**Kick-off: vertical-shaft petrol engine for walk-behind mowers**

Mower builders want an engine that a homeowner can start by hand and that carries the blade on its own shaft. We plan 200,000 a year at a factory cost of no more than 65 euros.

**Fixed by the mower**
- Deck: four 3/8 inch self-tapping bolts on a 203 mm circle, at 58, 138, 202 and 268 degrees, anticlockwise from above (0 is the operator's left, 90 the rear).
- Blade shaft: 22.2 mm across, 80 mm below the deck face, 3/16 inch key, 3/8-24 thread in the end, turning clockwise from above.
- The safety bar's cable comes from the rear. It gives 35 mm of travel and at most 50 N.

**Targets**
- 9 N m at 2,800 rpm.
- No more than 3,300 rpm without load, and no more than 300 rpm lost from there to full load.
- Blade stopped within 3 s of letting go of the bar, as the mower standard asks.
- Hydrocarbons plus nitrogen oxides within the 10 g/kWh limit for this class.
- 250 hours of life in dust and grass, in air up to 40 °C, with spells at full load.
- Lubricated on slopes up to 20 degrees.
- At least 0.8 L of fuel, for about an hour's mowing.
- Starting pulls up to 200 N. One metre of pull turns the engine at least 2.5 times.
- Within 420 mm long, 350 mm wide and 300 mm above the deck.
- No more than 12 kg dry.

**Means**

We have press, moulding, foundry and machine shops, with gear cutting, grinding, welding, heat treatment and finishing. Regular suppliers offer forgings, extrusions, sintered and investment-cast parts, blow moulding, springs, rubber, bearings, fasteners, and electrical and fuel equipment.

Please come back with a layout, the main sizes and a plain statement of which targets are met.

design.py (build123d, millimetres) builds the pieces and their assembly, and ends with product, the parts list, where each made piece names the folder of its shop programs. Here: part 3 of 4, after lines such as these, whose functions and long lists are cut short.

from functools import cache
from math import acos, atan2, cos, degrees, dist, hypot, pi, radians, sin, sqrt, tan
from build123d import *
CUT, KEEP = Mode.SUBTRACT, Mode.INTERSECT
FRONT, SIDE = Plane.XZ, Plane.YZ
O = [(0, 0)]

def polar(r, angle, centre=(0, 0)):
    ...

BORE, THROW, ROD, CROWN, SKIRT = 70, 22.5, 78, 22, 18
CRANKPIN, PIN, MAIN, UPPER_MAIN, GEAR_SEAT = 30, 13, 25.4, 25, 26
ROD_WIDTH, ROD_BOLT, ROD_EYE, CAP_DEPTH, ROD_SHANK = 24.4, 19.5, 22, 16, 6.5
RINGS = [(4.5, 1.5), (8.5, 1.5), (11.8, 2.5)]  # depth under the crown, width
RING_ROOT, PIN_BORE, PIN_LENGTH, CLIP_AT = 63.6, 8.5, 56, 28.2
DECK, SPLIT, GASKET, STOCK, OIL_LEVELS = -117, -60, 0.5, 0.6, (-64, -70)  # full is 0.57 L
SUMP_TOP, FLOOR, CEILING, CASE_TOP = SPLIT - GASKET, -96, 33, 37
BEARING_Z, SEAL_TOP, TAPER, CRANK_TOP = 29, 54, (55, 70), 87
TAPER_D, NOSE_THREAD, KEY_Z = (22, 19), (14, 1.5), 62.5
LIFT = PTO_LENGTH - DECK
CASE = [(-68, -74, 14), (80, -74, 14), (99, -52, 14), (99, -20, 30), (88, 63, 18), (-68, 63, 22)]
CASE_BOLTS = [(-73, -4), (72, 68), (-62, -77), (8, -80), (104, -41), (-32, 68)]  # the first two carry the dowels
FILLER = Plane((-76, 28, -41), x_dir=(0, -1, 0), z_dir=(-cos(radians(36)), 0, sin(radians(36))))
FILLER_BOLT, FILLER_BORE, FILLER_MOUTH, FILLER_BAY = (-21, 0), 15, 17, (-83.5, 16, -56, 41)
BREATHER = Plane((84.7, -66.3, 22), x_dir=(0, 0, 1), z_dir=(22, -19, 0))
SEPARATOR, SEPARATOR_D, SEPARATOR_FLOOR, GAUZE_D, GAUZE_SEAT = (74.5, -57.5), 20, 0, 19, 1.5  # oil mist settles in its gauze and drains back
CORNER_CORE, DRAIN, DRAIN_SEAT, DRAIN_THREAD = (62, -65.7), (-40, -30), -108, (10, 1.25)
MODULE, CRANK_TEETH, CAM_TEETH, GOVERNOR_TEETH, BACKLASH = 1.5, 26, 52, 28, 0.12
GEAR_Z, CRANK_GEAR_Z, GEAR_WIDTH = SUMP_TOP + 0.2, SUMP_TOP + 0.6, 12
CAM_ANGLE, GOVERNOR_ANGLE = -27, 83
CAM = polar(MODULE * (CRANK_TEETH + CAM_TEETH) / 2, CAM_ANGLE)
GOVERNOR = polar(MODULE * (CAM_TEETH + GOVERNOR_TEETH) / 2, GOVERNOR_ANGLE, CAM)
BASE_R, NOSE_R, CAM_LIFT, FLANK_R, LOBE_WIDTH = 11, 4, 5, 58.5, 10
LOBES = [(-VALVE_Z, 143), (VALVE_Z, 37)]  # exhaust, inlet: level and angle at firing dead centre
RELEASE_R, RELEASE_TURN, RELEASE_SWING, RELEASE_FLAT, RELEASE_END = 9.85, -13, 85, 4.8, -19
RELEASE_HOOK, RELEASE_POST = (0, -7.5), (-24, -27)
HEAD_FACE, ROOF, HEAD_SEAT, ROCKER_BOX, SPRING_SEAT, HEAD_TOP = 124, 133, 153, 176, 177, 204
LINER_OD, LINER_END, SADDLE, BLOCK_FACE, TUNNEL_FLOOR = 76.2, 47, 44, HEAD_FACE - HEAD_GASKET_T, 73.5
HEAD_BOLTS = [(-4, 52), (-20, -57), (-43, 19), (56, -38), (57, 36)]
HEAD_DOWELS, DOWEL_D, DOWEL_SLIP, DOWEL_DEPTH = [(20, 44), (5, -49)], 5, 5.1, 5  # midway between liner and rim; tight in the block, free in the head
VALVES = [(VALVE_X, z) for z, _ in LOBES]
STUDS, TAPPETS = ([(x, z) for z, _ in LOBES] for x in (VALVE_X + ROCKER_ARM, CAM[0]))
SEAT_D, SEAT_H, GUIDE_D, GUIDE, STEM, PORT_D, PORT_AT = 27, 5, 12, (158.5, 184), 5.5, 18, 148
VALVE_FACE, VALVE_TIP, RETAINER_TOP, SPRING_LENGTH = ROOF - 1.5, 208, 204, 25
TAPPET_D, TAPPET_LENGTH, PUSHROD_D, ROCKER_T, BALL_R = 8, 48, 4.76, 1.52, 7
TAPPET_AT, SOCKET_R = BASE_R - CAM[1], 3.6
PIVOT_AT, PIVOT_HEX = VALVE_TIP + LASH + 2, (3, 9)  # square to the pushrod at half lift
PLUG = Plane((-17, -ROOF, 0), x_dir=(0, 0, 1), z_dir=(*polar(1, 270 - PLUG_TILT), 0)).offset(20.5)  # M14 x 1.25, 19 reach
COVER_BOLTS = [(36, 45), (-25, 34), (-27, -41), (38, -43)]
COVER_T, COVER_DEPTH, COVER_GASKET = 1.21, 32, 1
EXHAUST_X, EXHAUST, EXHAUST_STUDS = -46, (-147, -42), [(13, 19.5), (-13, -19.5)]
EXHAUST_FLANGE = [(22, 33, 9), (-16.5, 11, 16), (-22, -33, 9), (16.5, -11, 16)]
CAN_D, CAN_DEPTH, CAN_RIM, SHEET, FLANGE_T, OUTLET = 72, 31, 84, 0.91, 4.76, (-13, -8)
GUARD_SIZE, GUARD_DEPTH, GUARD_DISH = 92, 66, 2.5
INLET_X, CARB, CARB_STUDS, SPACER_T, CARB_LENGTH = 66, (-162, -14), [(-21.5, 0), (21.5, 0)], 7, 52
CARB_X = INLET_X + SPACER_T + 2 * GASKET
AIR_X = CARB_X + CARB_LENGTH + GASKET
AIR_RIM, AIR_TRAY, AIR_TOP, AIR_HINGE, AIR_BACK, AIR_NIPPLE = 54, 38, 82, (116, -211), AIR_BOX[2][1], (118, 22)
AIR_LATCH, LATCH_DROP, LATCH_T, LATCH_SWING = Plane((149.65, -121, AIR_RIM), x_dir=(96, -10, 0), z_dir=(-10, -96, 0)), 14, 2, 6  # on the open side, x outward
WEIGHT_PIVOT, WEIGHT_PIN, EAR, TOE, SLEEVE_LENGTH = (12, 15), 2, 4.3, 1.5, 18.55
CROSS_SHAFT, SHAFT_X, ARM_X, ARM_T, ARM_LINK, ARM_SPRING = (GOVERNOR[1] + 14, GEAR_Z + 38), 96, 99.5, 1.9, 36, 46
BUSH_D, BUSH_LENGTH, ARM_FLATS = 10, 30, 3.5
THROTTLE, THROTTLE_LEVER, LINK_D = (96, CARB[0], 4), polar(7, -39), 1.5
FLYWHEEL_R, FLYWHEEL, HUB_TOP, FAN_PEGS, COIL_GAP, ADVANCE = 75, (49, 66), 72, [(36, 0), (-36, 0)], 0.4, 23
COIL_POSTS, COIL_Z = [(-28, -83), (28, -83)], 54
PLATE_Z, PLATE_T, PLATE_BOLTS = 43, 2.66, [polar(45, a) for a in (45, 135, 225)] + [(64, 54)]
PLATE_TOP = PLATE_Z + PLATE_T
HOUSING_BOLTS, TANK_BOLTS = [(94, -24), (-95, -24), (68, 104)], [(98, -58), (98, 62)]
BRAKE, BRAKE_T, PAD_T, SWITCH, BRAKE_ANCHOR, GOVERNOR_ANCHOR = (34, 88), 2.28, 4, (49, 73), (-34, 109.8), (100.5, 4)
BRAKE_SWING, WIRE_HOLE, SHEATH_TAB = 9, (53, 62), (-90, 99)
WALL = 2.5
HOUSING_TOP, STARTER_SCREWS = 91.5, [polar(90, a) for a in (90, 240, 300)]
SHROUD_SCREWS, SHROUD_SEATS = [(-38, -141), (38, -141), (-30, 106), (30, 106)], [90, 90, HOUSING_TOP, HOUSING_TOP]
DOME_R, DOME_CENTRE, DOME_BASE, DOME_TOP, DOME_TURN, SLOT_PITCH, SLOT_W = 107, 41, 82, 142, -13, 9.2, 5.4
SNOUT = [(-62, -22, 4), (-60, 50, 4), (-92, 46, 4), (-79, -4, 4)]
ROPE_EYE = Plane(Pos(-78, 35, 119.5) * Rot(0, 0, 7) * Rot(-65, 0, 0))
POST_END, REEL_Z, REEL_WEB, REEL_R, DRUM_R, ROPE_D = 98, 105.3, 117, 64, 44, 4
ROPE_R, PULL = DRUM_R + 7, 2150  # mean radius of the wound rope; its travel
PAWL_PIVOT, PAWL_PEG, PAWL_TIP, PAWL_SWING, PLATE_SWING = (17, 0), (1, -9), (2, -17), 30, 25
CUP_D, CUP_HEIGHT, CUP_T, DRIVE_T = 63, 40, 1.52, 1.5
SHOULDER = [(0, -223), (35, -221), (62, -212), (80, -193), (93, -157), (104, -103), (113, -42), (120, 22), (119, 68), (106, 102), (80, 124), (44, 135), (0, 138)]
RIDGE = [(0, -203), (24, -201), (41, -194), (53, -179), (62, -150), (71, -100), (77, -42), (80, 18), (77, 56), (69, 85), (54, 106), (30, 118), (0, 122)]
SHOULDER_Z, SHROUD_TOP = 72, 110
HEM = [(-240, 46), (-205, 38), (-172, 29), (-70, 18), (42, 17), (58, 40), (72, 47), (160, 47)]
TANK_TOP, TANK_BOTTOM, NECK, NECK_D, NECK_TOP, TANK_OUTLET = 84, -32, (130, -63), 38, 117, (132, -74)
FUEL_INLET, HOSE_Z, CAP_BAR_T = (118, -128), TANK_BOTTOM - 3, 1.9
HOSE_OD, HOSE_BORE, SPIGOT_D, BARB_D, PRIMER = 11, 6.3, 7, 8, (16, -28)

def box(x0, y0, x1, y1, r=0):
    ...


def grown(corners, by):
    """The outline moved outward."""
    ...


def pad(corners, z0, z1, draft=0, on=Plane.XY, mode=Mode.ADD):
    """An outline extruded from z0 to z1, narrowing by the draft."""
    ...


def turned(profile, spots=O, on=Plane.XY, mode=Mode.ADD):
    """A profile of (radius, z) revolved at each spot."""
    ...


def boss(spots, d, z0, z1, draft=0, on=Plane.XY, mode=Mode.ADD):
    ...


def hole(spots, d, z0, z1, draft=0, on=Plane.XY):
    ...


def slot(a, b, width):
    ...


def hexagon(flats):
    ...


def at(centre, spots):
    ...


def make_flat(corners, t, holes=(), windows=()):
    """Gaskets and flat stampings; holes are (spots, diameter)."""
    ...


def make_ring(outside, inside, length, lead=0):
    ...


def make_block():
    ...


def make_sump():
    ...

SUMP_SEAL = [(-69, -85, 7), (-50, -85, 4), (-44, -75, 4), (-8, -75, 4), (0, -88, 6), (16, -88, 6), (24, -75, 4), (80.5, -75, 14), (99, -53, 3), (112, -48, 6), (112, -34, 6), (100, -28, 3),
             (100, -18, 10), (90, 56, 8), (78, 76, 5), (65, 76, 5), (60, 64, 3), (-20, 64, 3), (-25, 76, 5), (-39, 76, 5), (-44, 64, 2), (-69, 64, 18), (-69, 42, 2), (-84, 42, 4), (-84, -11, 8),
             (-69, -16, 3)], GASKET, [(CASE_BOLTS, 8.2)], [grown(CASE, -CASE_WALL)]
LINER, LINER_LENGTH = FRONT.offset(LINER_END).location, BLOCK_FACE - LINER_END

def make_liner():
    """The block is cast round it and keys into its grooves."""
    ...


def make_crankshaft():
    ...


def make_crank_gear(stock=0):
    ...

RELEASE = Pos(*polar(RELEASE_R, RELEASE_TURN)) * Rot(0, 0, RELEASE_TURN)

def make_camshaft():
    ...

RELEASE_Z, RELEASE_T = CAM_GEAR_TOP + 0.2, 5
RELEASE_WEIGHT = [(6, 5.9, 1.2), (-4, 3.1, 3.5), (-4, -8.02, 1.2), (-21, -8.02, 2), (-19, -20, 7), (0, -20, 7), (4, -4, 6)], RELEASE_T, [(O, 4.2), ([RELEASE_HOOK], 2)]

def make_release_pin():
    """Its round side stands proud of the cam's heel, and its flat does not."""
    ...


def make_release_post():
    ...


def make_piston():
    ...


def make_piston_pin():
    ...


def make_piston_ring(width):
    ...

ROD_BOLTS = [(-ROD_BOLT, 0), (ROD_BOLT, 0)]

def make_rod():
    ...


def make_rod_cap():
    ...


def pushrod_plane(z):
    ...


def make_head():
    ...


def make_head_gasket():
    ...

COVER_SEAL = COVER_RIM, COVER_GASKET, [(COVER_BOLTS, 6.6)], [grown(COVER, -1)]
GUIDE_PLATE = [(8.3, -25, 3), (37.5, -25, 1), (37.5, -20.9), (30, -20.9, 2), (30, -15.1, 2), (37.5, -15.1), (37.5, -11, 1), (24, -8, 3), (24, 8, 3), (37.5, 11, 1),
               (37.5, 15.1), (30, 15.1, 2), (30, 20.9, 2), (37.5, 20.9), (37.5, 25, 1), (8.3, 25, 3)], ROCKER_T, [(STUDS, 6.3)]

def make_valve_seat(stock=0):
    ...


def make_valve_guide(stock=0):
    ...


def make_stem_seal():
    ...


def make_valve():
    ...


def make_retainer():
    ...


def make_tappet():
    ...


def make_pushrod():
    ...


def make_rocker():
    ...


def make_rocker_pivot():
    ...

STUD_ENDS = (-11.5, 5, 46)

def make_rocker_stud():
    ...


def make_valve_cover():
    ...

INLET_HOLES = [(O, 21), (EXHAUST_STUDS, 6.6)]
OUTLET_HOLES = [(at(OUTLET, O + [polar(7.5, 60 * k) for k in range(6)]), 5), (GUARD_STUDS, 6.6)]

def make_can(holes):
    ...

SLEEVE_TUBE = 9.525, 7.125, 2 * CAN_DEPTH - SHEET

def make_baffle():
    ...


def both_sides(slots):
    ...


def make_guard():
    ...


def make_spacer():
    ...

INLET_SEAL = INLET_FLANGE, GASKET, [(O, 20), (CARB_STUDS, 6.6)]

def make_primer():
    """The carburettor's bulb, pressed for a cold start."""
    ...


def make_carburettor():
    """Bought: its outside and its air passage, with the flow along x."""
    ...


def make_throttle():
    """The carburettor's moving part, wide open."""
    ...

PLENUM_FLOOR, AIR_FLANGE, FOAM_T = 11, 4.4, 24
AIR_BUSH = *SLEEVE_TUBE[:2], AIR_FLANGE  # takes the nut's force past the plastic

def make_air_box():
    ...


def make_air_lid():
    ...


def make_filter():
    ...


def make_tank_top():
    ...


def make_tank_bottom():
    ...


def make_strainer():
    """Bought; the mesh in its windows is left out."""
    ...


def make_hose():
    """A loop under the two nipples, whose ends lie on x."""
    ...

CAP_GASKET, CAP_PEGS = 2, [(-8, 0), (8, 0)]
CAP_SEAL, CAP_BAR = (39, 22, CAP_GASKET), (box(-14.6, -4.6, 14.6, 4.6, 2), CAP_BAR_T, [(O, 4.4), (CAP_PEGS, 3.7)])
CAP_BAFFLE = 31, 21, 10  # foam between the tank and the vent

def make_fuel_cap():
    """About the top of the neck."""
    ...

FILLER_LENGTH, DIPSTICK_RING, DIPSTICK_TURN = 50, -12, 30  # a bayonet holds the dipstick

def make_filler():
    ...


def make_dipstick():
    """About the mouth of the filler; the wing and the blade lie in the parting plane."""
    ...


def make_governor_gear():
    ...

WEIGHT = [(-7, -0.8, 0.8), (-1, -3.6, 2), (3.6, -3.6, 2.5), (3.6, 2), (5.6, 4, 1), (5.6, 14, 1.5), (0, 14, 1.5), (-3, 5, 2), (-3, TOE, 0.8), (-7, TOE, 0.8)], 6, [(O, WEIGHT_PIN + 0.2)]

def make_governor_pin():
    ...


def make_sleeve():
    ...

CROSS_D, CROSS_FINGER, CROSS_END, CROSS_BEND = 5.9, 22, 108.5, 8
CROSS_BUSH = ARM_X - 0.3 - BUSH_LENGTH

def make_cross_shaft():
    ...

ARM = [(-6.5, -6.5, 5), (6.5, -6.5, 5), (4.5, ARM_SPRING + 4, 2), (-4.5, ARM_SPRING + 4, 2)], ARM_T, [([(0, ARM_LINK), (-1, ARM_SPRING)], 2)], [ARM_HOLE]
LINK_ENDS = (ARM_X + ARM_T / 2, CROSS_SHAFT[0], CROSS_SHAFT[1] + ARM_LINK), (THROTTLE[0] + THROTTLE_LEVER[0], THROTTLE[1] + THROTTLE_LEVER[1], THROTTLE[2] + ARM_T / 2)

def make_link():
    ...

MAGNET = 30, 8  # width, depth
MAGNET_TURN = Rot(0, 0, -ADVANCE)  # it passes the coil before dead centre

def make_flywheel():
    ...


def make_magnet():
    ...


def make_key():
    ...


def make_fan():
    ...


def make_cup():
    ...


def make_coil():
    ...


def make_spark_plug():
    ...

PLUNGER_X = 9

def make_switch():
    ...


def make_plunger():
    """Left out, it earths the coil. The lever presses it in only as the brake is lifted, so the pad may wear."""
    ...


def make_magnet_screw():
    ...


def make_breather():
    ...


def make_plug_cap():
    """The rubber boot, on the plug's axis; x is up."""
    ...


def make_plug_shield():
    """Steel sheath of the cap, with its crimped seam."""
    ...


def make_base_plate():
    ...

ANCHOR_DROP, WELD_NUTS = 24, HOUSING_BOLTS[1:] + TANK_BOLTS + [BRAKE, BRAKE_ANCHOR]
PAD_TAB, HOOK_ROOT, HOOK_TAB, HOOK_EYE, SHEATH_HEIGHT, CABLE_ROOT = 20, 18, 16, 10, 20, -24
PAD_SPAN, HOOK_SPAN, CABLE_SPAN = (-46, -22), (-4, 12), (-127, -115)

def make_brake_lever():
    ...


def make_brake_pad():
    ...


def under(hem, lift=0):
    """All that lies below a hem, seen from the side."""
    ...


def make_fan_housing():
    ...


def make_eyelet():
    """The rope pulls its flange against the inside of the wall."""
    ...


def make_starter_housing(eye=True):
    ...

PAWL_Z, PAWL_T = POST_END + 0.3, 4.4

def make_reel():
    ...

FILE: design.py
def make_recoil_spring():
    """Bought flat spiral; four of its turns are drawn."""
    radii, t = [10.2 + 3.3 * k for k in range(8)], 0.5
    with BuildPart() as p:
        with BuildSketch():
            for k, (a, b) in enumerate(zip(radii, radii[1:])):
                side = -1 if k % 2 else 1
                with BuildSketch(), Locations((side * (a - b) / 2, 0)):
                    Circle((a + b + t) / 2)
                    Circle((a + b - t) / 2, mode=CUT)
                    Rectangle(90, 45, align=(Align.CENTER, Align.MIN if side > 0 else Align.MAX), mode=KEEP)
            Polygon(*(c[:2] for c in box(-38.5, -0.25, -33.05, 0.25)), align=None)
            Polygon((10.45, 0.1), (9.95, 0.1), (9.95, -1), (7, -1), (7, -1.5), (10.45, -1.5), align=None)
        extrude(amount=8)
    return p.part


def make_pawl():
    """Swung out, its tail bears on the reel's hub, so that the peg carries none of the pull."""
    with BuildPart() as p:
        pad([(-7, 14.7, 1.5), (-4.7, 6), (-4.4, 0, 20), (-1.5, -12, 6), (PAWL_TIP[0] - 2, PAWL_TIP[1] - 2.2, 1.5), (PAWL_TIP[0] + 2.4, PAWL_TIP[1] - 2.2, 1.5), (5.2, 3, 8), (-2, 15.5, 2)], 0, PAWL_T, 1)
        boss(O, 7.5, PAWL_T, PAWL_T + 10, 0.5)
        boss([PAWL_PEG], 3.6, 0, -3, 1)
        hole(O, 3, 0, 11, 0.5)
    return p.part


PEG_HOME = at(PAWL_PIVOT, [PAWL_PEG])[0]
PEG_OUT = Vector(polar(hypot(*PAWL_PEG), degrees(atan2(PAWL_PEG[1], PAWL_PEG[0])) + PAWL_SWING, PAWL_PIVOT)).rotate(Axis.Z, -PLATE_SWING)
DRIVE_SLOTS, DRIVE_END = both_sides([(PEG_HOME, (PEG_OUT.X, PEG_OUT.Y), 3.8)]), polar(17, -34)


def make_drive_plate():
    """Light, so that it does not run on and throw the pawls out when the reel stops."""
    with BuildPart() as p:
        pad(slot(DRIVE_END, (-DRIVE_END[0], -DRIVE_END[1]), 22.6), 0, DRIVE_T)
        hole(O, 10.3, 0, DRIVE_T)
        for s in DRIVE_SLOTS:
            pad(slot(*s), 0, DRIVE_T, mode=CUT)
    return p.part


HANDLE_LENGTH, HANDLE_ARCH = 46, 100


@cache
def handle_form(inset):
    with BuildPart() as p:
        pad(box(-33 + inset, -7.5 + inset, 33 - inset, 7.5 - inset, 4.5 - inset), HANDLE_LENGTH, 28 + inset, 4)
        fillet(p.edges().group_by(Axis.Z)[0], 3 - inset)
        pad(box(-7.5 + inset, -6.2 + inset, 7.5 - inset, 6.2 - inset, 5 - inset), 32, inset * 1.6, 1)
    return p.part


def make_handle():
    with BuildPart() as p:
        add(handle_form(0))
        boss([(0, HANDLE_LENGTH - HANDLE_ARCH)], 2 * HANDLE_ARCH, -10, 10, on=FRONT, mode=KEEP)
        boss(O, 6.6, 0, -2.5)
        add(handle_form(2.2), mode=CUT)
        hole(O, ROPE_D + 0.2, 5, -2.5)
    return p.part


def shroud_wire(half, z, inset):
    ring = grown(half + [(-x, y) for x, y in half[-2:0:-1]], -inset)
    return Wire([Edge.make_spline([Vector(x, y, z) for x, y, _ in ring], periodic=True, parameters=list(range(len(ring) + 1)))])


def crown(drop):
    """All under the shroud's top, which is bowed both ways."""
    poles = [[Vector(150 * i, 250 * j, SHROUD_TOP - drop + (-22.5 if i else 22.5) + (-30 if j else 30)) for j in (-1, 0, 1)] for i in (-1, 0, 1)]
    return Solid.extrude(Face.make_bezier_surface(poles), (0, 0, -170))


@cache
def shroud_form(inset):
    with BuildPart() as p:
        add(Solid.make_loft([shroud_wire(SHOULDER, 5, inset - 2.4), shroud_wire(SHOULDER, SHOULDER_Z - inset / 2, inset), shroud_wire(RIDGE, SHROUD_TOP + 2 - inset / 2, inset)], True))
        add(crown(inset), mode=KEEP)
        fillet([e for e in p.edges() if e.bounding_box().min.Z > 60 and e.length > 100], 9 - inset)
        with BuildPart() as blister:  # over the muffler
            pad(grown([(-60, 0), (-106, 0), (-132, -72, 8), (-102, -174, 10), (-60, -211)], -inset), 4, 70, 2)
            split(bisect_by=Plane((-131, -72, 46), z_dir=(-0.4, -0.085, 0.91)).offset(-inset), keep=Keep.BOTTOM)
            fillet([e for e in blister.edges() if e.bounding_box().min.Z > 20 and e.center().X < -70], 4.5 - inset)
    return p.part


@cache
def shroud_room():
    with BuildPart() as p:
        add(shroud_form(WALL))
        for spot, z in zip(SHROUD_SCREWS, SHROUD_SEATS):
            hole([spot], 19, SHROUD_TOP, z, 2)
    return p.part


@cache
def shroud_below():
    """What is cut away under the hem, over the valve cover and beside the tank."""
    with BuildPart() as p:
        add(under(HEM))
        pad([(-40, 20), (54, 20), (37, 58, 6), (-22, 60, 6)], 190, 300, on=FRONT)
        pad([(-112, 10), (122, 10), (116, 87, 5), (-100, 87, 5)], 80, 220, on=SIDE)
        pad([(SHEATH_TAB[0] - 9, 40), (SHEATH_TAB[0] + 9, 40), (SHEATH_TAB[0] + 7, 63, 5), (SHEATH_TAB[0] - 7, 63, 5)], -95, -140, on=FRONT)  # for the mower's cable
    return p.part


def make_shroud():
    with BuildPart() as p:
        add(shroud_form(0))
        with BuildPart():  # bead round the starter
            boss(O, 2 * DOME_BASE + 11, 88, 115, 4)
            pad(grown(SNOUT, 5.5), 88, 115, 4)
            add(crown(-3), mode=KEEP)
        add(shroud_room(), mode=CUT)
        add(shroud_below(), mode=CUT)
        hole(O, 2 * DOME_BASE + 3.4, 115, 85, 1.5)
        pad(grown(SNOUT, 1.6), 115, 85, 1.5, mode=CUT)
        for spot, z in zip(SHROUD_SCREWS, SHROUD_SEATS):
            turned([(0, z), (2.7, z), (2.7, z + WALL), (6.5, z + WALL), (7.2, SHROUD_TOP), (0, SHROUD_TOP)], [spot], mode=CUT)
    return p.part


# ---------------------------------------------------------------- bought parts

@cache
def make_bolt(d, length, shoulder=0):
    """Hexagon flange bolt; a shoulder is 2 mm wider than the thread."""
    with BuildPart() as p:
        pad(hexagon(d + 2 + 2 * (d > 6)), shoulder, shoulder + d)
        turned([(0, 0), (d, 0), (d, shoulder + d * 0.4), (d * 0.55, shoulder + d), (d * 0.42, shoulder + d), (d * 0.4, shoulder + d - 0.4), (0, shoulder + d - 0.4)], mode=KEEP)
        turned([(0, shoulder), (d, shoulder), (d, shoulder + 1), (d * 0.6, shoulder + 2), (0, shoulder + 2)])
        boss(O, d, 0, -length)
        if shoulder:
            boss(O, d + 2, 0, shoulder)
    return p.part


@cache
def make_nut(d, flats, height, flange=0):
    with BuildPart() as p:
        pad(hexagon(flats), 0, height)
        turned([(0, 0), (flats, 0), (flats, height - flats * 0.29), (flats / 2, height), (0, height)] if height > flats * 0.3 else box(0, 0, flats, height), mode=KEEP)
        if flange:
            turned([(0, 0), (flange / 2, 0), (flange / 2, 1), (flats / 2 - 0.2, 2), (0, 2)])
        hole(O, d, 0, height)
    return p.part

@cache
def make_screw(d, length):
    """Pan-head tapping screw with a cross recess."""
    with BuildPart() as p:
        turned([(0, -length), (d * 0.1, -length), (d / 2, d * 0.8 - length), (d / 2, 0), (d * 0.95, 0), (d * 0.95, d * 0.48), (d * 0.63, d * 0.83), (0, d * 0.83)])
        for w, h in ((d / 2, 0.5), (0.5, d / 2)):
            pad(box(-w, -h, w, h), d * 0.35, d, mode=CUT)
    return p.part


def make_weld_nut(d, square, height):
    with BuildPart() as p:
        pad(box(-square / 2, -square / 2, square / 2, square / 2, 1), 0, -height)
        hole(O, d, 0, -height)
    return p.part


def make_rod_bolt():
    with BuildPart() as p:
        add(make_bolt(6, 30))
        boss(O, ROD_SHANK - 0.01, 0, -CAP_DEPTH - 3.5)
    return p.part


def make_gauze():
    """A springy pad of knitted wire, drawn as it sits in its reamed seat."""
    with BuildPart() as p:
        boss(O, GAUZE_D + 0.08, 0, 15)
    return p.part


def make_core_plug(d, depth, t):
    with BuildPart() as p:
        turned([(0, -depth), (d / 2, -depth, t + 0.5), (d / 2, 0), (d / 2 - t, 0), (d / 2 - t, t - depth, 0.5), (0, t - depth)])
    return p.part


def make_grommet():
    with BuildPart() as p:
        turned([(1, -2), (3.6, -2), (4.6, 0), (4, 0), (4, PLATE_T), (5.5, PLATE_T), (5.5, PLATE_T + 1.5), (1, PLATE_T + 1.5)])
    return p.part


def make_pin(d, length):
    with BuildPart() as p:
        turned([(0, 0), (d / 2 - 0.5, 0), (d / 2, 0.5), (d / 2, length - 0.5), (d / 2 - 0.5, length), (0, length)])
    return p.part


def make_clip(outside, inside, t, gap):
    with BuildPart() as p:
        add(make_ring(outside, inside, t))
        pad(box(0, -gap / 2, outside, gap / 2), 0, t, mode=CUT)
    return p.part


def make_o_ring(bore, cord):
    return Torus((bore + cord) / 2, cord / 2)


# ---------------------------------------------------------------- assembly

UP = Pos(0, 0, LIFT)
FLIP = Rot(180, 0, 0)


def on_top(spot, z, turn=0):
    return UP * Pos(*spot, z) * Rot(0, 0, turn)


def ahead(spot, reach):
    return UP * FRONT.location * Pos(*spot, reach)


def right(spot, x):
    return UP * SIDE.location * Pos(*spot, x)


def left(spot, x):
    return right(spot, x) * Rot(0, 180, 0)


def point(place, *local):
    return [round(v, 4) for v in (place * Pos(*(local or (0, 0, 0)))).position]


def copies(name, count):
    return [f"{name}-{k + 1}" for k in range(count)]


def put(names, way, travel=60, **more):
    return {"put": [names] if isinstance(names, str) else names, "from": list(way), "travel": travel, **more}


def made(name, material, finish, **more):
    return {name: {"folder": name.lower().replace(" ", "_"), "material": material, "finish": finish, **more}}


def bought(name, what, finish="zinc steel", material="steel", **more):
    return {name: {"bought": what, "finish": finish, "material": material, **more}}


def thread(d, pitch, z0, z1, male=True):
    return {"male": male, "d": d, "pitch": pitch, "from": [0, 0, z0], "to": [0, 0, z1]}


def bolts(name, d, length, what="flange bolt"):
    return bought(name, f"{what} M{d}x{length}", threads=[thread(d, {6: 1, 8: 1.25, 10: 1.25}[d], 0, -length)])


if __name__ == "__main__":
    PISTON, BIG_END = ahead((0, 0), THROW + ROD), on_top((0, -THROW), 0)
    GOVERNOR_TURN = GOVERNOR_ANGLE + 180 + (0.5 + (GOVERNOR_ANGLE - CAM_ANGLE) * CAM_TEETH / 360 % 1) * 360 / GOVERNOR_TEETH
    WHEEL = on_top(GOVERNOR, GEAR_Z, GOVERNOR_TURN)
    WEIGHTS = [WHEEL * Rot(0, 0, a) * Pos(WEIGHT_PIVOT[0], 0, WEIGHT_PIVOT[1]) * Rot(90, 0, 0) for a in (0, 180)]
    PAWLS = [on_top((0, 0), PAWL_Z, a) * Pos(*PAWL_PIVOT) for a in (0, 180)]
    CAN_X = EXHAUST_X - GASKET - FLANGE_T - CAN_DEPTH
    CAN_END = CAN_X - SHEET - CAN_DEPTH
    COVER_AT, CAP = HEAD_TOP + COVER_GASKET, on_top(NECK, NECK_TOP)
    HOSE = on_top([(a + b) / 2 for a, b in zip(TANK_OUTLET, FUEL_INLET)], HOSE_Z, degrees(atan2(FUEL_INLET[1] - TANK_OUTLET[1], FUEL_INLET[0] - TANK_OUTLET[0])))
    ARM_EDGE, BRAKE_SPRING_Z = CROSS_SHAFT[0] - 4.65, PLATE_TOP + HOOK_EYE
    CAMSHAFT = on_top(CAM, 0, CAM_ANGLE)
    FLYWEIGHT = CAMSHAFT * RELEASE * Pos(0, 0, RELEASE_Z)
    RELEASE_SPRING, RELEASE_REACH = FLYWEIGHT * Plane((*RELEASE_HOOK, RELEASE_T + 1.9), z_dir=Vector(RELEASE_POST) - Vector(RELEASE_HOOK)).location, dist(RELEASE_HOOK, RELEASE_POST) - 1.53
    TANK_PAD = UP * Pos(CASE[2][0], -39, SPLIT - STOCK) * Rot(0, -1, 0)
    BRAKE_SPRING, DIPSTICK = (BRAKE_ANCHOR[0] + 4, BRAKE[0] + HOOK_SPAN[0]), UP * FILLER.offset(FILLER_LENGTH).location
    can_stud, screw, small_bolt, flange_nut = make_pin(6, 90), make_screw(4.8, 16), make_bolt(6, 10), make_nut(6, 10, 6, 13)
    tappet, pushrod, rocker, pivot, stud, valve = make_tappet(), make_pushrod(), make_rocker(), make_rocker_pivot(), make_rocker_stud(), make_valve()
    weight, pawl, inlet_seal = make_flat(*WEIGHT), make_pawl(), make_flat(*INLET_SEAL)
    assembly = Compound(children=[
        UP * make_block(),  # Block-1
        UP * LINER * make_liner(),  # Liner-1
        UP * make_sump(),  # Sump-1
        on_top((0, 0), SUMP_TOP) * make_flat(*SUMP_SEAL),  # Sump gasket-1
        *[on_top(s, SPLIT - 4.9) * make_ring(8, 6.3, 9.5) for s in CASE_BOLTS[:2]],  # Sump dowel
        *[on_top(s, SUMP_TOP - 8) * FLIP * make_bolt(6, 25) for s in CASE_BOLTS],  # Sump bolt
        on_top((0, 0), BEARING_Z) * make_ring(52, 34.2, 15),  # Bearing outer-1
        on_top((0, 0), BEARING_Z) * make_ring(33.6, 25, 15),  # Bearing inner-1
        on_top((0, 0), SEAL_TOP - 8) * make_ring(40, 25, 7),  # Upper oil seal-1
        on_top((0, 0), DECK + 4) * make_ring(38, 25.3, 7),  # Lower oil seal-1
        on_top(DRAIN, DRAIN_SEAT - 1) * make_ring(16, 10.2, 1),  # Drain washer-1
        on_top(DRAIN, DRAIN_SEAT - 1) * FLIP * make_bolt(DRAIN_THREAD[0], 12),  # Drain plug-1
        UP * make_crankshaft(),  # Crankshaft-1
        on_top((0, 0), CRANK_GEAR_Z, CAM_ANGLE + 180 / CRANK_TEETH) * make_crank_gear(),  # Crank gear-1
        CAMSHAFT * make_camshaft(),  # Camshaft-1
        FLYWEIGHT * make_flat(*RELEASE_WEIGHT),  # Release weight-1
        FLYWEIGHT * Rot(0, 0, -RELEASE_SWING) * make_release_pin(),  # Release pin-1
        FLYWEIGHT * Pos(*RELEASE_POST, RELEASE_T + 4.3) * make_release_post(),  # Release post-1
        RELEASE_SPRING * make_ring(3.8, 3.3, RELEASE_REACH),  # Release spring-1
        BIG_END * make_rod(),  # Connecting rod-1
        BIG_END * Rot(0, 0, 180) * make_rod_cap(),  # Rod cap-1
        *[BIG_END * Pos(x, CAP_DEPTH, 0) * Rot(-90, 0, 0) * make_rod_bolt() for x, _ in ROD_BOLTS],  # Rod bolt
        PISTON * make_piston(),  # Piston-1
        on_top((0, -THROW - ROD), -PIN_LENGTH / 2) * make_piston_pin(),  # Piston pin-1
        *[on_top((0, -THROW - ROD), z) * make_clip(PIN + 1.2, PIN - 1.2, 1, 4) for z in (CLIP_AT + 0.05, -CLIP_AT - 1.05)],  # Pin clip
        *[PISTON * Pos(0, 0, CROWN - depth - w + 0.03) * Rot(0, 0, 120 * k) * make_piston_ring(w) for k, (depth, w) in enumerate(RINGS[:2])],  # Compression ring
        *[PISTON * Pos(0, 0, CROWN - sum(RINGS[2]) + z) * Rot(0, 0, a) * make_piston_ring(0.5) for z, a in ((0.04, 60), (2.02, 180))],  # Oil rail
        PISTON * Pos(0, 0, CROWN - sum(RINGS[2]) + 0.53) * Rot(0, 0, 300) * make_piston_ring(1.5),  # Oil expander-1
        *[ahead(s, BLOCK_FACE - DOWEL_DEPTH) * make_pin(DOWEL_D, 2 * DOWEL_DEPTH) for s in HEAD_DOWELS],  # Head dowel
        ahead((0, 0), BLOCK_FACE) * make_head_gasket(),  # Head gasket-1
        UP * make_head(),  # Cylinder head-1
        *[ahead(s, HEAD_SEAT) * make_bolt(8, 45) for s in HEAD_BOLTS],  # Head bolt
        *[ahead(s, ROOF) * make_valve_seat() for s in VALVES],  # Valve seat
        *[ahead(s, GUIDE[0]) * make_valve_guide() for s in VALVES],  # Valve guide
        *[ahead(s, VALVE_FACE) * valve for s in VALVES],  # Valve
        *[ahead(s, GUIDE[1]) * make_stem_seal() for s in VALVES],  # Stem seal
        *[ahead(s, SPRING_SEAT) * make_ring(19, 14.6, SPRING_LENGTH) for s in VALVES],  # Valve spring
        *[ahead(s, RETAINER_TOP) * make_retainer() for s in VALVES],  # Retainer
        *[ahead(s, RETAINER_TOP) * Rot(0, 0, 180) * make_clip(9, 4, 0.7, 3.4) for s in VALVES],  # Valve clip
        *[ahead(s, TAPPET_AT) * tappet for s in TAPPETS],  # Tappet
        *[UP * pushrod_plane(z).location * pushrod for z, _ in LOBES],  # Pushrod
        ahead((0, 0), SPRING_SEAT) * make_flat(*GUIDE_PLATE),  # Guide plate-1
        *[ahead(s, SPRING_SEAT + ROCKER_T) * stud for s in STUDS],  # Rocker stud
        *[ahead(s, PIVOT_AT) * rocker for s in STUDS],  # Rocker
        *[ahead(s, PIVOT_AT) * pivot for s in STUDS],  # Rocker pivot
        *[ahead(s, PIVOT_AT + PIVOT_HEX[1]) * make_nut(6, 10, 3) for s in STUDS],  # Lock nut
        ahead((0, 0), HEAD_TOP) * make_flat(*COVER_SEAL),  # Cover gasket-1
        ahead((0, 0), COVER_AT) * make_valve_cover(),  # Valve cover-1
        *[ahead(s, COVER_AT + COVER_T) * make_bolt(6, 12) for s in COVER_BOLTS],  # Cover bolt
        UP * PLUG.location * make_spark_plug(),  # Spark plug-1
        UP * PLUG.location * make_plug_cap(),  # Plug cap-1
        UP * PLUG.location * make_plug_shield(),  # Plug shield-1
        *[left(s, EXHAUST_X + 10.5) * can_stud for s in at(EXHAUST, EXHAUST_STUDS)],  # Muffler stud
        right(EXHAUST, EXHAUST_X - GASKET) * make_flat(EXHAUST_FLANGE, GASKET, INLET_HOLES),  # Exhaust gasket-1
        right(EXHAUST, CAN_X + CAN_DEPTH) * make_flat(EXHAUST_FLANGE, FLANGE_T, INLET_HOLES),  # Muffler flange-1
        right(EXHAUST, CAN_X) * make_can(INLET_HOLES),  # Muffler inner shell-1
        right(EXHAUST, CAN_X - SHEET) * make_baffle(),  # Baffle-1
        *[right(s, CAN_END + SHEET) * make_ring(*SLEEVE_TUBE) for s in at(EXHAUST, EXHAUST_STUDS)],  # Muffler tube
        left(EXHAUST, CAN_X - SHEET) * make_can(OUTLET_HOLES),  # Muffler outer shell-1
        left(EXHAUST, CAN_END + GUARD_DEPTH - GUARD_DISH - SHEET) * make_guard(),  # Muffler guard-1
        *[left(s, CAN_END - SHEET) * flange_nut for s in at(EXHAUST, EXHAUST_STUDS)],  # Muffler nut
        *[right(s, INLET_X - 10.5) * can_stud for s in at(CARB, CARB_STUDS)],  # Carburettor stud
        *[right(CARB, x - GASKET) * inlet_seal for x in (INLET_X + GASKET, CARB_X, AIR_X)],  # Inlet gasket
        right(CARB, INLET_X + GASKET) * make_spacer(),  # Heat spacer-1
        UP * Pos(CARB_X, *CARB) * make_carburettor(),  # Carburettor-1
        UP * Pos(*THROTTLE) * make_throttle(),  # Throttle-1
        right(at(CARB, [PRIMER])[0], CARB_X + CARB_LENGTH - 1) * make_primer(),  # Primer bulb-1
        UP * make_air_box(),  # Air box-1
        *[right(s, AIR_X) * make_ring(*AIR_BUSH) for s in at(CARB, CARB_STUDS)],  # Air box bush
        *[right(s, AIR_X + AIR_FLANGE) * flange_nut for s in at(CARB, CARB_STUDS)],  # Air box nut
        on_top((0, 0), AIR_TRAY + 2) * make_filter(),  # Air filter-1
        UP * make_air_lid(),  # Air box lid-1
        UP * BREATHER.location * make_breather(),  # Breather valve-1
        on_top(SEPARATOR, GAUZE_SEAT) * make_gauze(),  # Breather gauze-1
        on_top(SEPARATOR, CASE_TOP - 1) * make_core_plug(SEPARATOR_D + 0.06, 6, 1),  # Core plug-1
        UP * FILLER.location * make_filler(),  # Oil filler-1
        UP * FILLER.offset(-4).location * make_o_ring(12.5, 1.5),  # Filler O-ring-1
        UP * FILLER.location * Pos(*FILLER_BOLT, 3) * small_bolt,  # Filler bolt-1
        DIPSTICK * make_dipstick(),  # Dipstick-1
        DIPSTICK * Pos(0, 0, DIPSTICK_RING) * make_o_ring(21, 2),  # Dipstick O-ring-1
        WHEEL * make_governor_gear(),  # Governor gear-1
        WHEEL * make_governor_pin(),  # Governor pin-1
        *[w * Pos(0, 0, -3) * weight for w in WEIGHTS],  # Governor weight
        *[w * Pos(0, 0, -6) * make_ring(WEIGHT_PIN + 0.09, WEIGHT_PIN - 0.8, 12, 0.3) for w in WEIGHTS],  # Weight pin
        WHEEL * Pos(0, 0, WEIGHT_PIVOT[1] + TOE) * make_sleeve(),  # Governor sleeve-1
        UP * Pos(0, *CROSS_SHAFT) * make_cross_shaft(),  # Governor shaft-1
        right(CROSS_SHAFT, CROSS_BUSH) * make_ring(BUSH_D + 0.04, 6, BUSH_LENGTH),  # Governor bush-1
        right(CROSS_SHAFT, CROSS_BUSH - 0.6) * make_ring(10, CROSS_D - 0.2, 0.5),  # Shaft clip-1

        right(CROSS_SHAFT, ARM_X) * make_flat(*ARM),  # Governor arm-1
        right(CROSS_SHAFT, ARM_X + ARM_T) * flange_nut,  # Arm nut-1
        UP * make_link(),  # Governor link-1
        ahead((GOVERNOR_ANCHOR[0], CROSS_SHAFT[1] + ARM_SPRING), -ARM_EDGE) * make_ring(6.5, 5.5, ARM_EDGE - GOVERNOR_ANCHOR[1]),  # Governor spring-1
        on_top((0, 0), PLATE_Z) * make_base_plate(),  # Base plate-1
        *[on_top(s, PLATE_Z) * make_weld_nut(6, 10, 5) for s in WELD_NUTS],  # Weld nut
        on_top(SWITCH, PLATE_Z) * make_weld_nut(4, 7, 3.5),  # Switch nut-1
        on_top(WIRE_HOLE, PLATE_Z) * make_grommet(),  # Grommet-1
        *[on_top(s, PLATE_TOP) * small_bolt for s in PLATE_BOLTS],  # Plate bolt
        on_top((7.5, 0), KEY_Z) * make_key(),  # Flywheel key-1
        UP * make_flywheel(),  # Flywheel-1
        UP * MAGNET_TURN * make_magnet(),  # Magnet-1
        MAGNET_TURN * ahead((0, sum(FLYWHEEL) / 2), FLYWHEEL_R - MAGNET[1] + 3) * make_magnet_screw(),  # Magnet screw, thread lock-1
        on_top((0, 0), FLYWHEEL[1]) * make_fan(),  # Fan-1
        on_top((0, 0), HUB_TOP + CUP_HEIGHT, -28) * FLIP * make_cup(),  # Starter cup-1
        on_top((0, 0), HUB_TOP + CUP_T) * make_nut(14, 19, 12, 27),  # Flywheel nut-1
        on_top((0, 0), COIL_Z) * make_coil(),  # Ignition coil-1
        *[on_top(s, COIL_Z + 8) * make_bolt(6, 20) for s in COIL_POSTS],  # Coil bolt
        on_top(BRAKE, PLATE_TOP) * make_brake_lever(),  # Brake lever-1
        on_top((0, 0), PLATE_TOP + 6) * make_brake_pad(),  # Brake pad-1
        on_top(BRAKE, PLATE_TOP) * make_bolt(6, 10, 2.6),  # Brake pivot, thread lock-1
        on_top(BRAKE_ANCHOR, PLATE_TOP) * make_bolt(6, 10, 16),  # Spring post-1
        right((BRAKE_ANCHOR[1], BRAKE_SPRING_Z), BRAKE_SPRING[0]) * make_ring(12, 8, BRAKE_SPRING[1] - BRAKE_SPRING[0]),  # Brake spring-1
        on_top(SWITCH, PLATE_TOP) * make_switch(),  # Stop switch-1
        on_top(SWITCH, PLATE_TOP) * make_plunger(),  # Switch plunger-1
        on_top(SWITCH, PLATE_TOP + 3) * make_magnet_screw(),  # Switch screw-1
        UP * make_fan_housing(),  # Fan housing-1
        *[on_top(s, PLATE_TOP) * make_bolt(6, 10, 4) for s in HOUSING_BOLTS + TANK_BOLTS],  # Housing bolt
        UP * make_tank_top(),  # Tank top-1
        UP * make_tank_bottom(),  # Tank bottom-1
        on_top(TANK_OUTLET, TANK_BOTTOM + WALL) * make_strainer(),  # Fuel strainer-1
        TANK_PAD * Pos(0, -7, 37) * Solid.make_box(13, 14, 30),  # Tank pad-1
        HOSE * make_hose(),  # Fuel hose-1
        *[on_top(s, HOSE_Z - 7) * make_ring(HOSE_OD + 1.4, HOSE_OD - 0.2, 5) for s in (TANK_OUTLET, FUEL_INLET)],  # Hose clip
        CAP * make_fuel_cap(),  # Fuel cap-1
        CAP * make_ring(*CAP_SEAL),  # Cap gasket-1
        CAP * Pos(0, 0, CAP_GASKET) * make_ring(*CAP_BAFFLE),  # Cap baffle-1
        CAP * Pos(0, 0, -WALL - CAP_BAR[1]) * make_flat(*CAP_BAR),  # Cap bar-1
        CAP * Pos(0, 0, -WALL - CAP_BAR[1]) * FLIP * make_screw(4.2, 13),  # Cap screw-1
        UP * make_starter_housing(),  # Starter housing-1
        UP * ROPE_EYE.location * make_eyelet(),  # Rope eyelet-1
        *[on_top(s, HOUSING_TOP + 3) * screw for s in STARTER_SCREWS],  # Starter screw
        on_top((0, 0), REEL_WEB + 10.5) * FLIP * make_recoil_spring(),  # Recoil spring-1
        UP * make_reel(),  # Reel-1
        on_top((0, 0), REEL_Z + 3) * make_ring(4 * ROPE_R - 2 * DRUM_R, 2 * DRUM_R, 2 * ROPE_D),  # Rope-1
        *[place * pawl for place in PAWLS],  # Pawl
        on_top((0, 0), POST_END - DRIVE_T) * make_drive_plate(),  # Drive plate-1
        on_top((0, 0), POST_END - 2.2) * make_ring(18, 10.5, 0.8),  # Friction washer-1
        on_top((0, 0), POST_END - 3.8) * make_ring(18, 6.4, 1.6),  # Reel washer-1
        on_top((0, 0), POST_END - 3.8) * FLIP * make_screw(6.3, 19),  # Reel screw-1
        UP * ROPE_EYE.location * make_handle(),  # Handle-1
        UP * make_shroud(),  # Shroud-1
        *[on_top(s, z + WALL) * screw for s, z in zip(SHROUD_SCREWS, SHROUD_SEATS)],  # Shroud screw
    ])

    X, Y, Z, NX, NY, NZ = (1, 0, 0), (0, 1, 0), (0, 0, 1), (-1, 0, 0), (0, -1, 0), (0, 0, -1)
    ALU, IRON, DC01, NYLON, BLACK, STEEL = "aluminium A380", "cast iron", "steel DC01", "PA6-GF30", "#262626 plastic", "steel"
    TRAINS = list(zip((1, 2), ("exhaust", "inlet"), VALVES, STUDS))
    PLATE_NUTS = copies("Weld nut", len(WELD_NUTS)) + ["Switch nut-1"]
    OUT, UPWARD, SLANT = tuple(PLUG.z_dir), tuple(FILLER.z_dir), tuple(pushrod_plane(0).z_dir)
    product = {
        "name": "Vertical-shaft OHV mower engine, 173 cc", "yearly": 200000, "stands": False, "mounted": ["Sump-1"], "part_of": "lawn mower",
        "pieces": {
            **made("Block", ALU, "aluminium"), **made("Sump", ALU, "aluminium"), **made("Liner", IRON, IRON),
            **made("Cylinder head", "aluminium A356", "aluminium", threads=[{"male": False, "d": 6, "pitch": 1, "from": [x, -SPRING_SEAT, z], "to": [x, 12 - SPRING_SEAT, z]} for x, z in STUDS]),
            **made("Crankshaft", "ductile iron", STEEL), **made("Camshaft", "ductile iron", STEEL), **made("Flywheel", ALU, "aluminium"),
            **made("Piston", "aluminium A356", "aluminium"),
            **made("Connecting rod", ALU, "aluminium"), **made("Rod cap", ALU, "aluminium"),
            **{k: v for n in ("Crank gear", "Valve seat", "Valve guide", "Retainer", "Governor weight", "Release weight") for k, v in made(n, "sintered steel", STEEL).items()},
            **{k: v for n in ("Piston pin", "Tappet", "Release pin") for k, v in made(n, "case-hardening steel 16MnCr5", STEEL).items()},
            **{k: v for n in ("Pushrod", "Governor pin") for k, v in made(n, "bolt steel 23MnB4", STEEL).items()},
            **made("Rocker stud", "bolt steel 23MnB4", STEEL, threads=[thread(6, 1, STUD_ENDS[0], -1), thread(6, 1, STUD_ENDS[1] + 1, STUD_ENDS[2])]),
            **made("Rocker pivot", "case-hardening steel 16MnCr5", STEEL, threads=[thread(6, 1, -5.9, PIVOT_HEX[1], False)]),
            **made("Valve", "stainless steel 420", STEEL),
            **made("Rocker", DC01, STEEL), **made("Guide plate", DC01, STEEL), **made("Valve cover", DC01, "zinc steel"), **made("Muffler guard", DC01, "black paint"),
            **{k: v for n in ("Muffler inner shell", "Muffler outer shell", "Baffle", "Muffler flange") for k, v in made(n, DC01, "grey paint").items()},
            **made("Muffler tube", "mild steel S235", STEEL), **made("Air box bush", "mild steel S235", "zinc steel"),
            **made("Governor shaft", "mild steel S235", "zinc steel", threads=[{"male": True, "d": 6, "pitch": 1, "from": [CROSS_END, 0, 0], "to": [ARM_X, 0, 0]}]), **made("Governor link", "stainless steel 304", STEEL),
            **{k: v for n in ("Base plate", "Brake lever", "Governor arm", "Starter cup", "Cap bar") for k, v in made(n, DC01, "zinc steel").items()},
            **{k: v for n in ("Valve spring", "Governor spring", "Brake spring", "Release spring") for k, v in made(n, "spring steel", STEEL).items()},
            **{k: v for n in ("Sump gasket", "Inlet gasket", "Cover gasket") for k, v in made(n, "card", "#4d5a52 card").items()},
            **made("Cap baffle", "foam", "grey foam"), **made("Cap gasket", "rubber NBR", "black rubber"),
            **made("Head gasket", "stainless spring steel 301", "dark grey paint", flexible=True), **made("Exhaust gasket", "copper", "copper"),
            **{k: v for n in ("Shroud", "Air box", "Air box lid", "Handle") for k, v in made(n, "PP", BLACK).items()},
            **{k: v for n in ("Tank top", "Tank bottom", "Fuel cap") for k, v in made(n, "HDPE", BLACK).items()},
            **{k: v for n in ("Fan housing", "Starter housing", "Fan", "Oil filler", "Dipstick", "Pawl", "Reel", "Drive plate") for k, v in made(n, NYLON, BLACK).items()},
            **{k: v for n in ("Governor gear", "Governor sleeve") for k, v in made(n, NYLON, "#c9c6ba plastic").items()},
            **made("Heat spacer", "bakelite", "#3a2a20 plastic"),
            "Bearing outer": {"bought": "BEARING 6205"}, "Bearing inner": {"bought": "BEARING 6205"}, "Valve clip": {"bought": "DIN6799 4"},
            "Lock nut": {"bought": "ISO4035 M6"}, "Head dowel": {"bought": "ISO2338 5x10"},
            **bought("Weight pin", "spring pin ISO 8752 2 x 12", STEEL, "spring steel"), **bought("Friction washer", "wave spring washer 10.5 x 18, 1.4 free, 15 N at 0.7", STEEL, "spring steel", flexible=True),
            "Starter screw": {"bought": "TAPPING 4.8x16"}, "Shroud screw": {"bought": "TAPPING 4.8x16", "finish": "blackened steel"},
            "Cap screw": {"bought": "TAPPING 4.2x13"}, "Reel screw": {"bought": "TAPPING 6.3x19"},
            "Magnet screw, thread lock": {"bought": "ISO4762 M4x10"}, "Switch screw": {"bought": "ISO4762 M4x10"},
            "Filler O-ring": {"bought": "ORING 12.5x1.5", "material": "rubber NBR"}, "Dipstick O-ring": {"bought": "ORING 21x2", "material": "rubber NBR"},
            **bolts("Sump bolt", 6, 25), **bolts("Head bolt", 8, 45), **bolts("Cover bolt", 6, 12), **bolts("Plate bolt", 6, 10),
            **bolts("Filler bolt", 6, 10), **bolts("Coil bolt", 6, 20), **bolts("Housing bolt", 6, 10, "shoulder bolt 8 x 4,"),
            **bolts("Brake pivot, thread lock", 6, 10, "shoulder bolt 8 x 2.6,"), **bolts("Spring post", 6, 10, "shoulder bolt 8 x 16,"),
            **bought("Rod bolt", "connecting rod bolt M6x30, 10.9, ground shank 6.5 x 19.5", STEEL, threads=[thread(6, 1, -CAP_DEPTH - 3.5, -30)]),
            **bolts("Drain plug", DRAIN_THREAD[0], 12, "oil drain plug, pitch 1.25,"), **bought("Drain washer", "sealing washer DIN 7603 A 10 x 16", "copper", "copper"),
            **bought("Governor bush", "sintered bronze bush 6 x 10 x 30", "bronze", "sintered bronze"), **bought("Stem seal", "valve stem seal 5.5 x 12", "black rubber", "rubber FKM"),
            **bought("Core plug", "cup core plug 20"), **bought("Breather gauze", "knitted wire mesh pad 19 x 15", STEEL, grams=3), **bought("Fuel strainer", "push-in tank strainer, 150 micron", "white plastic", "PA6"),
            **bought("Weld nut", "square weld nut DIN 928 M6", threads=[thread(6, 1, 0, -5, False)]), **bought("Switch nut", "square weld nut DIN 928 M4", threads=[thread(4, 0.7, 0, -3.5, False)]),
            **bought("Release post", "round-head grooved pin ISO 8746 3 x 16", STEEL), **bought("Rope eyelet", "steel eyelet 9 x 7 x 3.5"),
            **bought("Grommet", "grommet for an 8 mm hole", "black rubber", "rubber NBR"), **bought("Tank pad", "self-adhesive rubber pad 30 x 14 x 13", "black rubber", "rubber NBR"),
            **{k: v for n in ("Muffler stud", "Carburettor stud") for k, v in bought(n, "stud M6x90", threads=[thread(6, 1, 0, 11), thread(6, 1, 72, 90)]).items()},
            **{k: v for n in ("Muffler nut", "Air box nut", "Arm nut") for k, v in bought(n, "serrated flange nut M6", threads=[thread(6, 1, 0, 6, False)]).items()},
            **bought("Flywheel nut", "flange nut M14x1.5", threads=[thread(*NOSE_THREAD, 0, 12, False)]),
            **bought("Sump dowel", "hollow dowel 8 x 9.5", STEEL), **bought("Reel washer", "wide washer ISO 7093 M6"),
            **bought("Flywheel key", "parallel key 3/16 x 1/2 inch", STEEL), **bought("Shaft clip", "push-on clip 6", "blackened steel", "spring steel", flexible=True),
            **bought("Upper oil seal", "lip seal 25 x 40 x 7", "black rubber", "rubber NBR"), **bought("Lower oil seal", "lip seal 25.4 x 38 x 7", "black rubber", "rubber NBR"),
            **bought("Pin clip", "piston pin circlip 13", STEEL, "spring steel", flexible=True), **bought("Hose clip", "spring hose clip 11", material="spring steel", flexible=True),
            **bought("Compression ring", "piston ring 70 x 1.5", "blackened steel", IRON, flexible=True),  # sprung over the crown; it presses on the liner, and is drawn just clear
            **bought("Oil rail", "oil ring rail 70 x 0.5", STEEL, "spring steel", flexible=True), **bought("Oil expander", "oil ring expander 70 x 1.5", STEEL, "spring steel", flexible=True),
            **bought("Spark plug", "spark plug M14 x 1.25, 19 reach, gap 0.7", "white ceramic", grams=45, threads=[thread(14, 1.25, 0, -19)]),
            **bought("Plug cap", "shielded plug cap 5 kOhm", "black rubber", "silicone"), **bought("Plug shield", "shielded plug cap 5 kOhm", "chrome", grams=20),
            **bought("Ignition coil", "transistor magneto ignition coil, 56 mm centres", "dark grey plastic"), **bought("Magnet", "ferrite magnet with pole shoes", STEEL, "ferrite"),
            **{k: v for n in ("Stop switch", "Switch plunger") for k, v in bought(n, "earthing stop switch, normally closed, opens after 1.5 of its 4.5 travel", "black plastic", "PA6").items()},
            **bought("Brake pad", "friction lining 22 x 13", "#6b5a48 plastic", "bakelite"),
            **bought("Carburettor", "float carburettor, 15 mm venturi, with primer", "aluminium", "aluminium", grams=260),
            **bought("Throttle", "float carburettor, 15 mm venturi, with primer", "brass", "brass"), **bought("Primer bulb", "float carburettor, 15 mm venturi, with primer", "red rubber", "rubber NBR"),
            **bought("Breather valve", "crankcase reed valve 10 mm", grams=8), **bought("Air filter", "oiled foam filter element", "yellow foam", "foam"),
            **bought("Fuel hose", "fuel hose 6.3 x 11", "black rubber", "rubber NBR", tube=HOSE_OD), **bought("Rope", "starter rope 4 mm x 2.4 m", "white fabric", "nylon rope"),
            **bought("Recoil spring", "flat spiral spring 8 x 0.5 x 2000", "blackened steel", "spring steel", flexible=True)},
        "bodies": {
            "frame": ["Block-1"],
            "crank": ["Crankshaft-1", "Crank gear-1", "Bearing inner-1", "Flywheel key-1", "Flywheel-1", "Magnet-1", "Magnet screw, thread lock-1", "Fan-1", "Starter cup-1", "Flywheel nut-1"],
            "rod": ["Connecting rod-1", "Rod cap-1", *copies("Rod bolt", 2)], "cam": ["Camshaft-1", "Release post-1"], "release": ["Release pin-1", "Release weight-1"],
            "piston": ["Piston-1", "Piston pin-1", "Oil expander-1", *copies("Oil rail", 2), *copies("Pin clip", 2), *copies("Compression ring", 2)],
            **{f"{n} {part.lower()}": [f"{part}-{k}"] for k, n, *_ in TRAINS for part in ("Tappet", "Pushrod", "Rocker")},
            **{f"{n} valve": [f"Valve-{k}", f"Retainer-{k}", f"Valve clip-{k}"] for k, n, *_ in TRAINS},
            "governor": ["Governor gear-1", *copies("Weight pin", 2)], "weight 1": ["Governor weight-1"], "weight 2": ["Governor weight-2"], "sleeve": ["Governor sleeve-1"],
            "arm": ["Governor shaft-1", "Shaft clip-1", "Governor arm-1", "Arm nut-1"], "link": ["Governor link-1"], "throttle": ["Throttle-1"],
            "brake": ["Brake lever-1", "Brake pad-1"], "reel": ["Reel-1", "Rope-1"], "drive plate": ["Drive plate-1"], "pawl 1": ["Pawl-1"], "pawl 2": ["Pawl-2"], "handle": ["Handle-1"],
            "dipstick": ["Dipstick-1", "Dipstick O-ring-1"], "switch": ["Switch plunger-1"], "lid": ["Air box lid-1"], "cap": ["Fuel cap-1", "Cap gasket-1", "Cap baffle-1", "Cap bar-1", "Cap screw-1"]},
        "joins": [
            ["Block-1", "Liner-1", "overmould"],
            *[[a, b, "press"] for a, b in [("Bearing outer-1", "Block-1"), ("Bearing inner-1", "Crankshaft-1"), ("Upper oil seal-1", "Block-1"), ("Lower oil seal-1", "Sump-1"),
                                           ("Crank gear-1", "Crankshaft-1"), ("Governor pin-1", "Sump-1"), ("Breather valve-1", "Block-1"),
                                           ("Plug cap-1", "Spark plug-1"), ("Release pin-1", "Release weight-1"), ("Release post-1", "Camshaft-1"), ("Rope eyelet-1", "Starter housing-1"),
                                           ("Air filter-1", "Air box-1"), ("Governor bush-1", "Block-1"), ("Core plug-1", "Block-1"), ("Breather gauze-1", "Block-1"),
                                           ("Fuel strainer-1", "Tank bottom-1"), ("Stem seal-1", "Valve guide-1"), ("Stem seal-2", "Valve guide-2")]],
            *[[nut, "Base plate-1", "weld"] for nut in PLATE_NUTS], ["Tank pad-1", "Block-1", "glue"], ["Grommet-1", "Base plate-1", "snap"],
            *[[f"{part}-{k}", host, "press"] for k in (1, 2) for part, host in (("Valve seat", "Cylinder head-1"), ("Valve guide", "Cylinder head-1"), ("Weight pin", "Governor gear-1"))],
            *[[f"Hose clip-{k}", "Fuel hose-1", "clamp"] for k in (1, 2)], ["Fuel hose-1", "Tank bottom-1", "press"], ["Fuel hose-1", "Carburettor-1", "press"],
            ["Tank top-1", "Tank bottom-1", "weld"],  # hot plate
            ["Muffler flange-1", "Muffler inner shell-1", "weld"], ["Baffle-1", "Muffler inner shell-1", "weld"], ["Baffle-1", "Muffler outer shell-1", "weld"],  # projection and seam welds
            ["Shaft clip-1", "Governor shaft-1", "clamp"], ["Brake pad-1", "Brake lever-1", "glue"], ["Air box lid-1", "Air box-1", "snap"], ["Rope-1", "Reel-1", "linked"]],
        "joints": [
            {"name": "crank", "type": "hinge", "on": "frame", "moves": "crank", "at": point(UP), "axis": NZ},
            {"name": "big end", "type": "hinge", "on": "crank", "moves": "rod", "at": point(BIG_END), "axis": Z},
            {"name": "piston", "type": "slide", "on": "frame", "moves": "piston", "at": point(PISTON), "axis": Y, "range": [0, 2 * THROW]},
            {"name": "cam", "type": "hinge", "on": "frame", "moves": "cam", "at": point(UP, *CAM, 0), "axis": Z},
            {"name": "release", "type": "hinge", "on": "cam", "moves": "release", "at": point(FLYWEIGHT), "axis": Z, "range": [0, RELEASE_SWING], "holds_by": "load"},
            *[joint for k, n, v, s in TRAINS for joint in (
                {"name": f"{n} tappet", "type": "slide", "on": "frame", "moves": f"{n} tappet", "at": point(ahead((CAM[0], v[1]), 65)), "axis": NY, "range": [0, CAM_LIFT]},
                {"name": f"{n} pushrod", "type": "ball", "on": f"{n} tappet", "moves": f"{n} pushrod", "at": point(UP * pushrod_plane(v[1]).location), "axis": SLANT, "range": [-0.3, 0.3]},
                {"name": f"{n} rocker", "type": "hinge", "on": "frame", "moves": f"{n} rocker", "at": point(ahead(s, PIVOT_AT)), "axis": NZ, "range": [0, 20]},
                {"name": f"{n} valve", "type": "slide", "on": "frame", "moves": f"{n} valve", "at": point(ahead(v, GUIDE[1])), "axis": Y, "range": [0, 6.2]})],
            {"name": "governor", "type": "hinge", "on": "frame", "moves": "governor", "at": point(WHEEL), "axis": NZ},
            *[{"name": f"weight {k}", "type": "hinge", "on": "governor", "moves": f"weight {k}", "at": point(w), "axis": tuple(-Plane(w).z_dir), "range": [0, 35]} for k, w in zip((1, 2), WEIGHTS)],
            {"name": "sleeve", "type": "slide", "on": "governor", "moves": "sleeve", "at": point(WHEEL, 0, 0, 24), "axis": Z, "range": [0, 3.4]},
            {"name": "arm", "type": "hinge", "on": "frame", "moves": "arm", "at": point(right(CROSS_SHAFT, 90)), "axis": NX, "range": [0, 14], "holds_by": "load"},

            {"name": "link", "type": "ball", "on": "arm", "moves": "link", "at": point(UP, *LINK_ENDS[0]), "axis": Y, "range": [-20, 20]},
            {"name": "throttle", "type": "hinge", "on": "frame", "moves": "throttle", "at": point(UP, *THROTTLE), "axis": Z, "range": [0, 80]},

            {"name": "brake", "type": "hinge", "on": "frame", "moves": "brake", "at": point(on_top(BRAKE, PLATE_TOP + 1)), "axis": NZ, "range": [0, BRAKE_SWING]},
            {"name": "switch", "type": "slide", "on": "frame", "moves": "switch", "at": point(on_top(SWITCH, PLATE_TOP), PLUNGER_X, 0, 2), "axis": Y, "range": [-4.5, 0]},
            {"name": "lid", "type": "hinge", "on": "frame", "moves": "lid", "at": point(UP, *AIR_HINGE, AIR_RIM), "axis": X, "range": [0, 231], "after": {"latch": LATCH_SWING}, "holds_by": ["Air box lid-1", "Air box-1"]},
            {"name": "cap", "type": "hinge", "on": "frame", "moves": "cap", "at": point(CAP), "axis": Z, "range": [0, 91], "holds_by": ["Cap gasket-1", "Tank top-1"]},  # there it lifts off
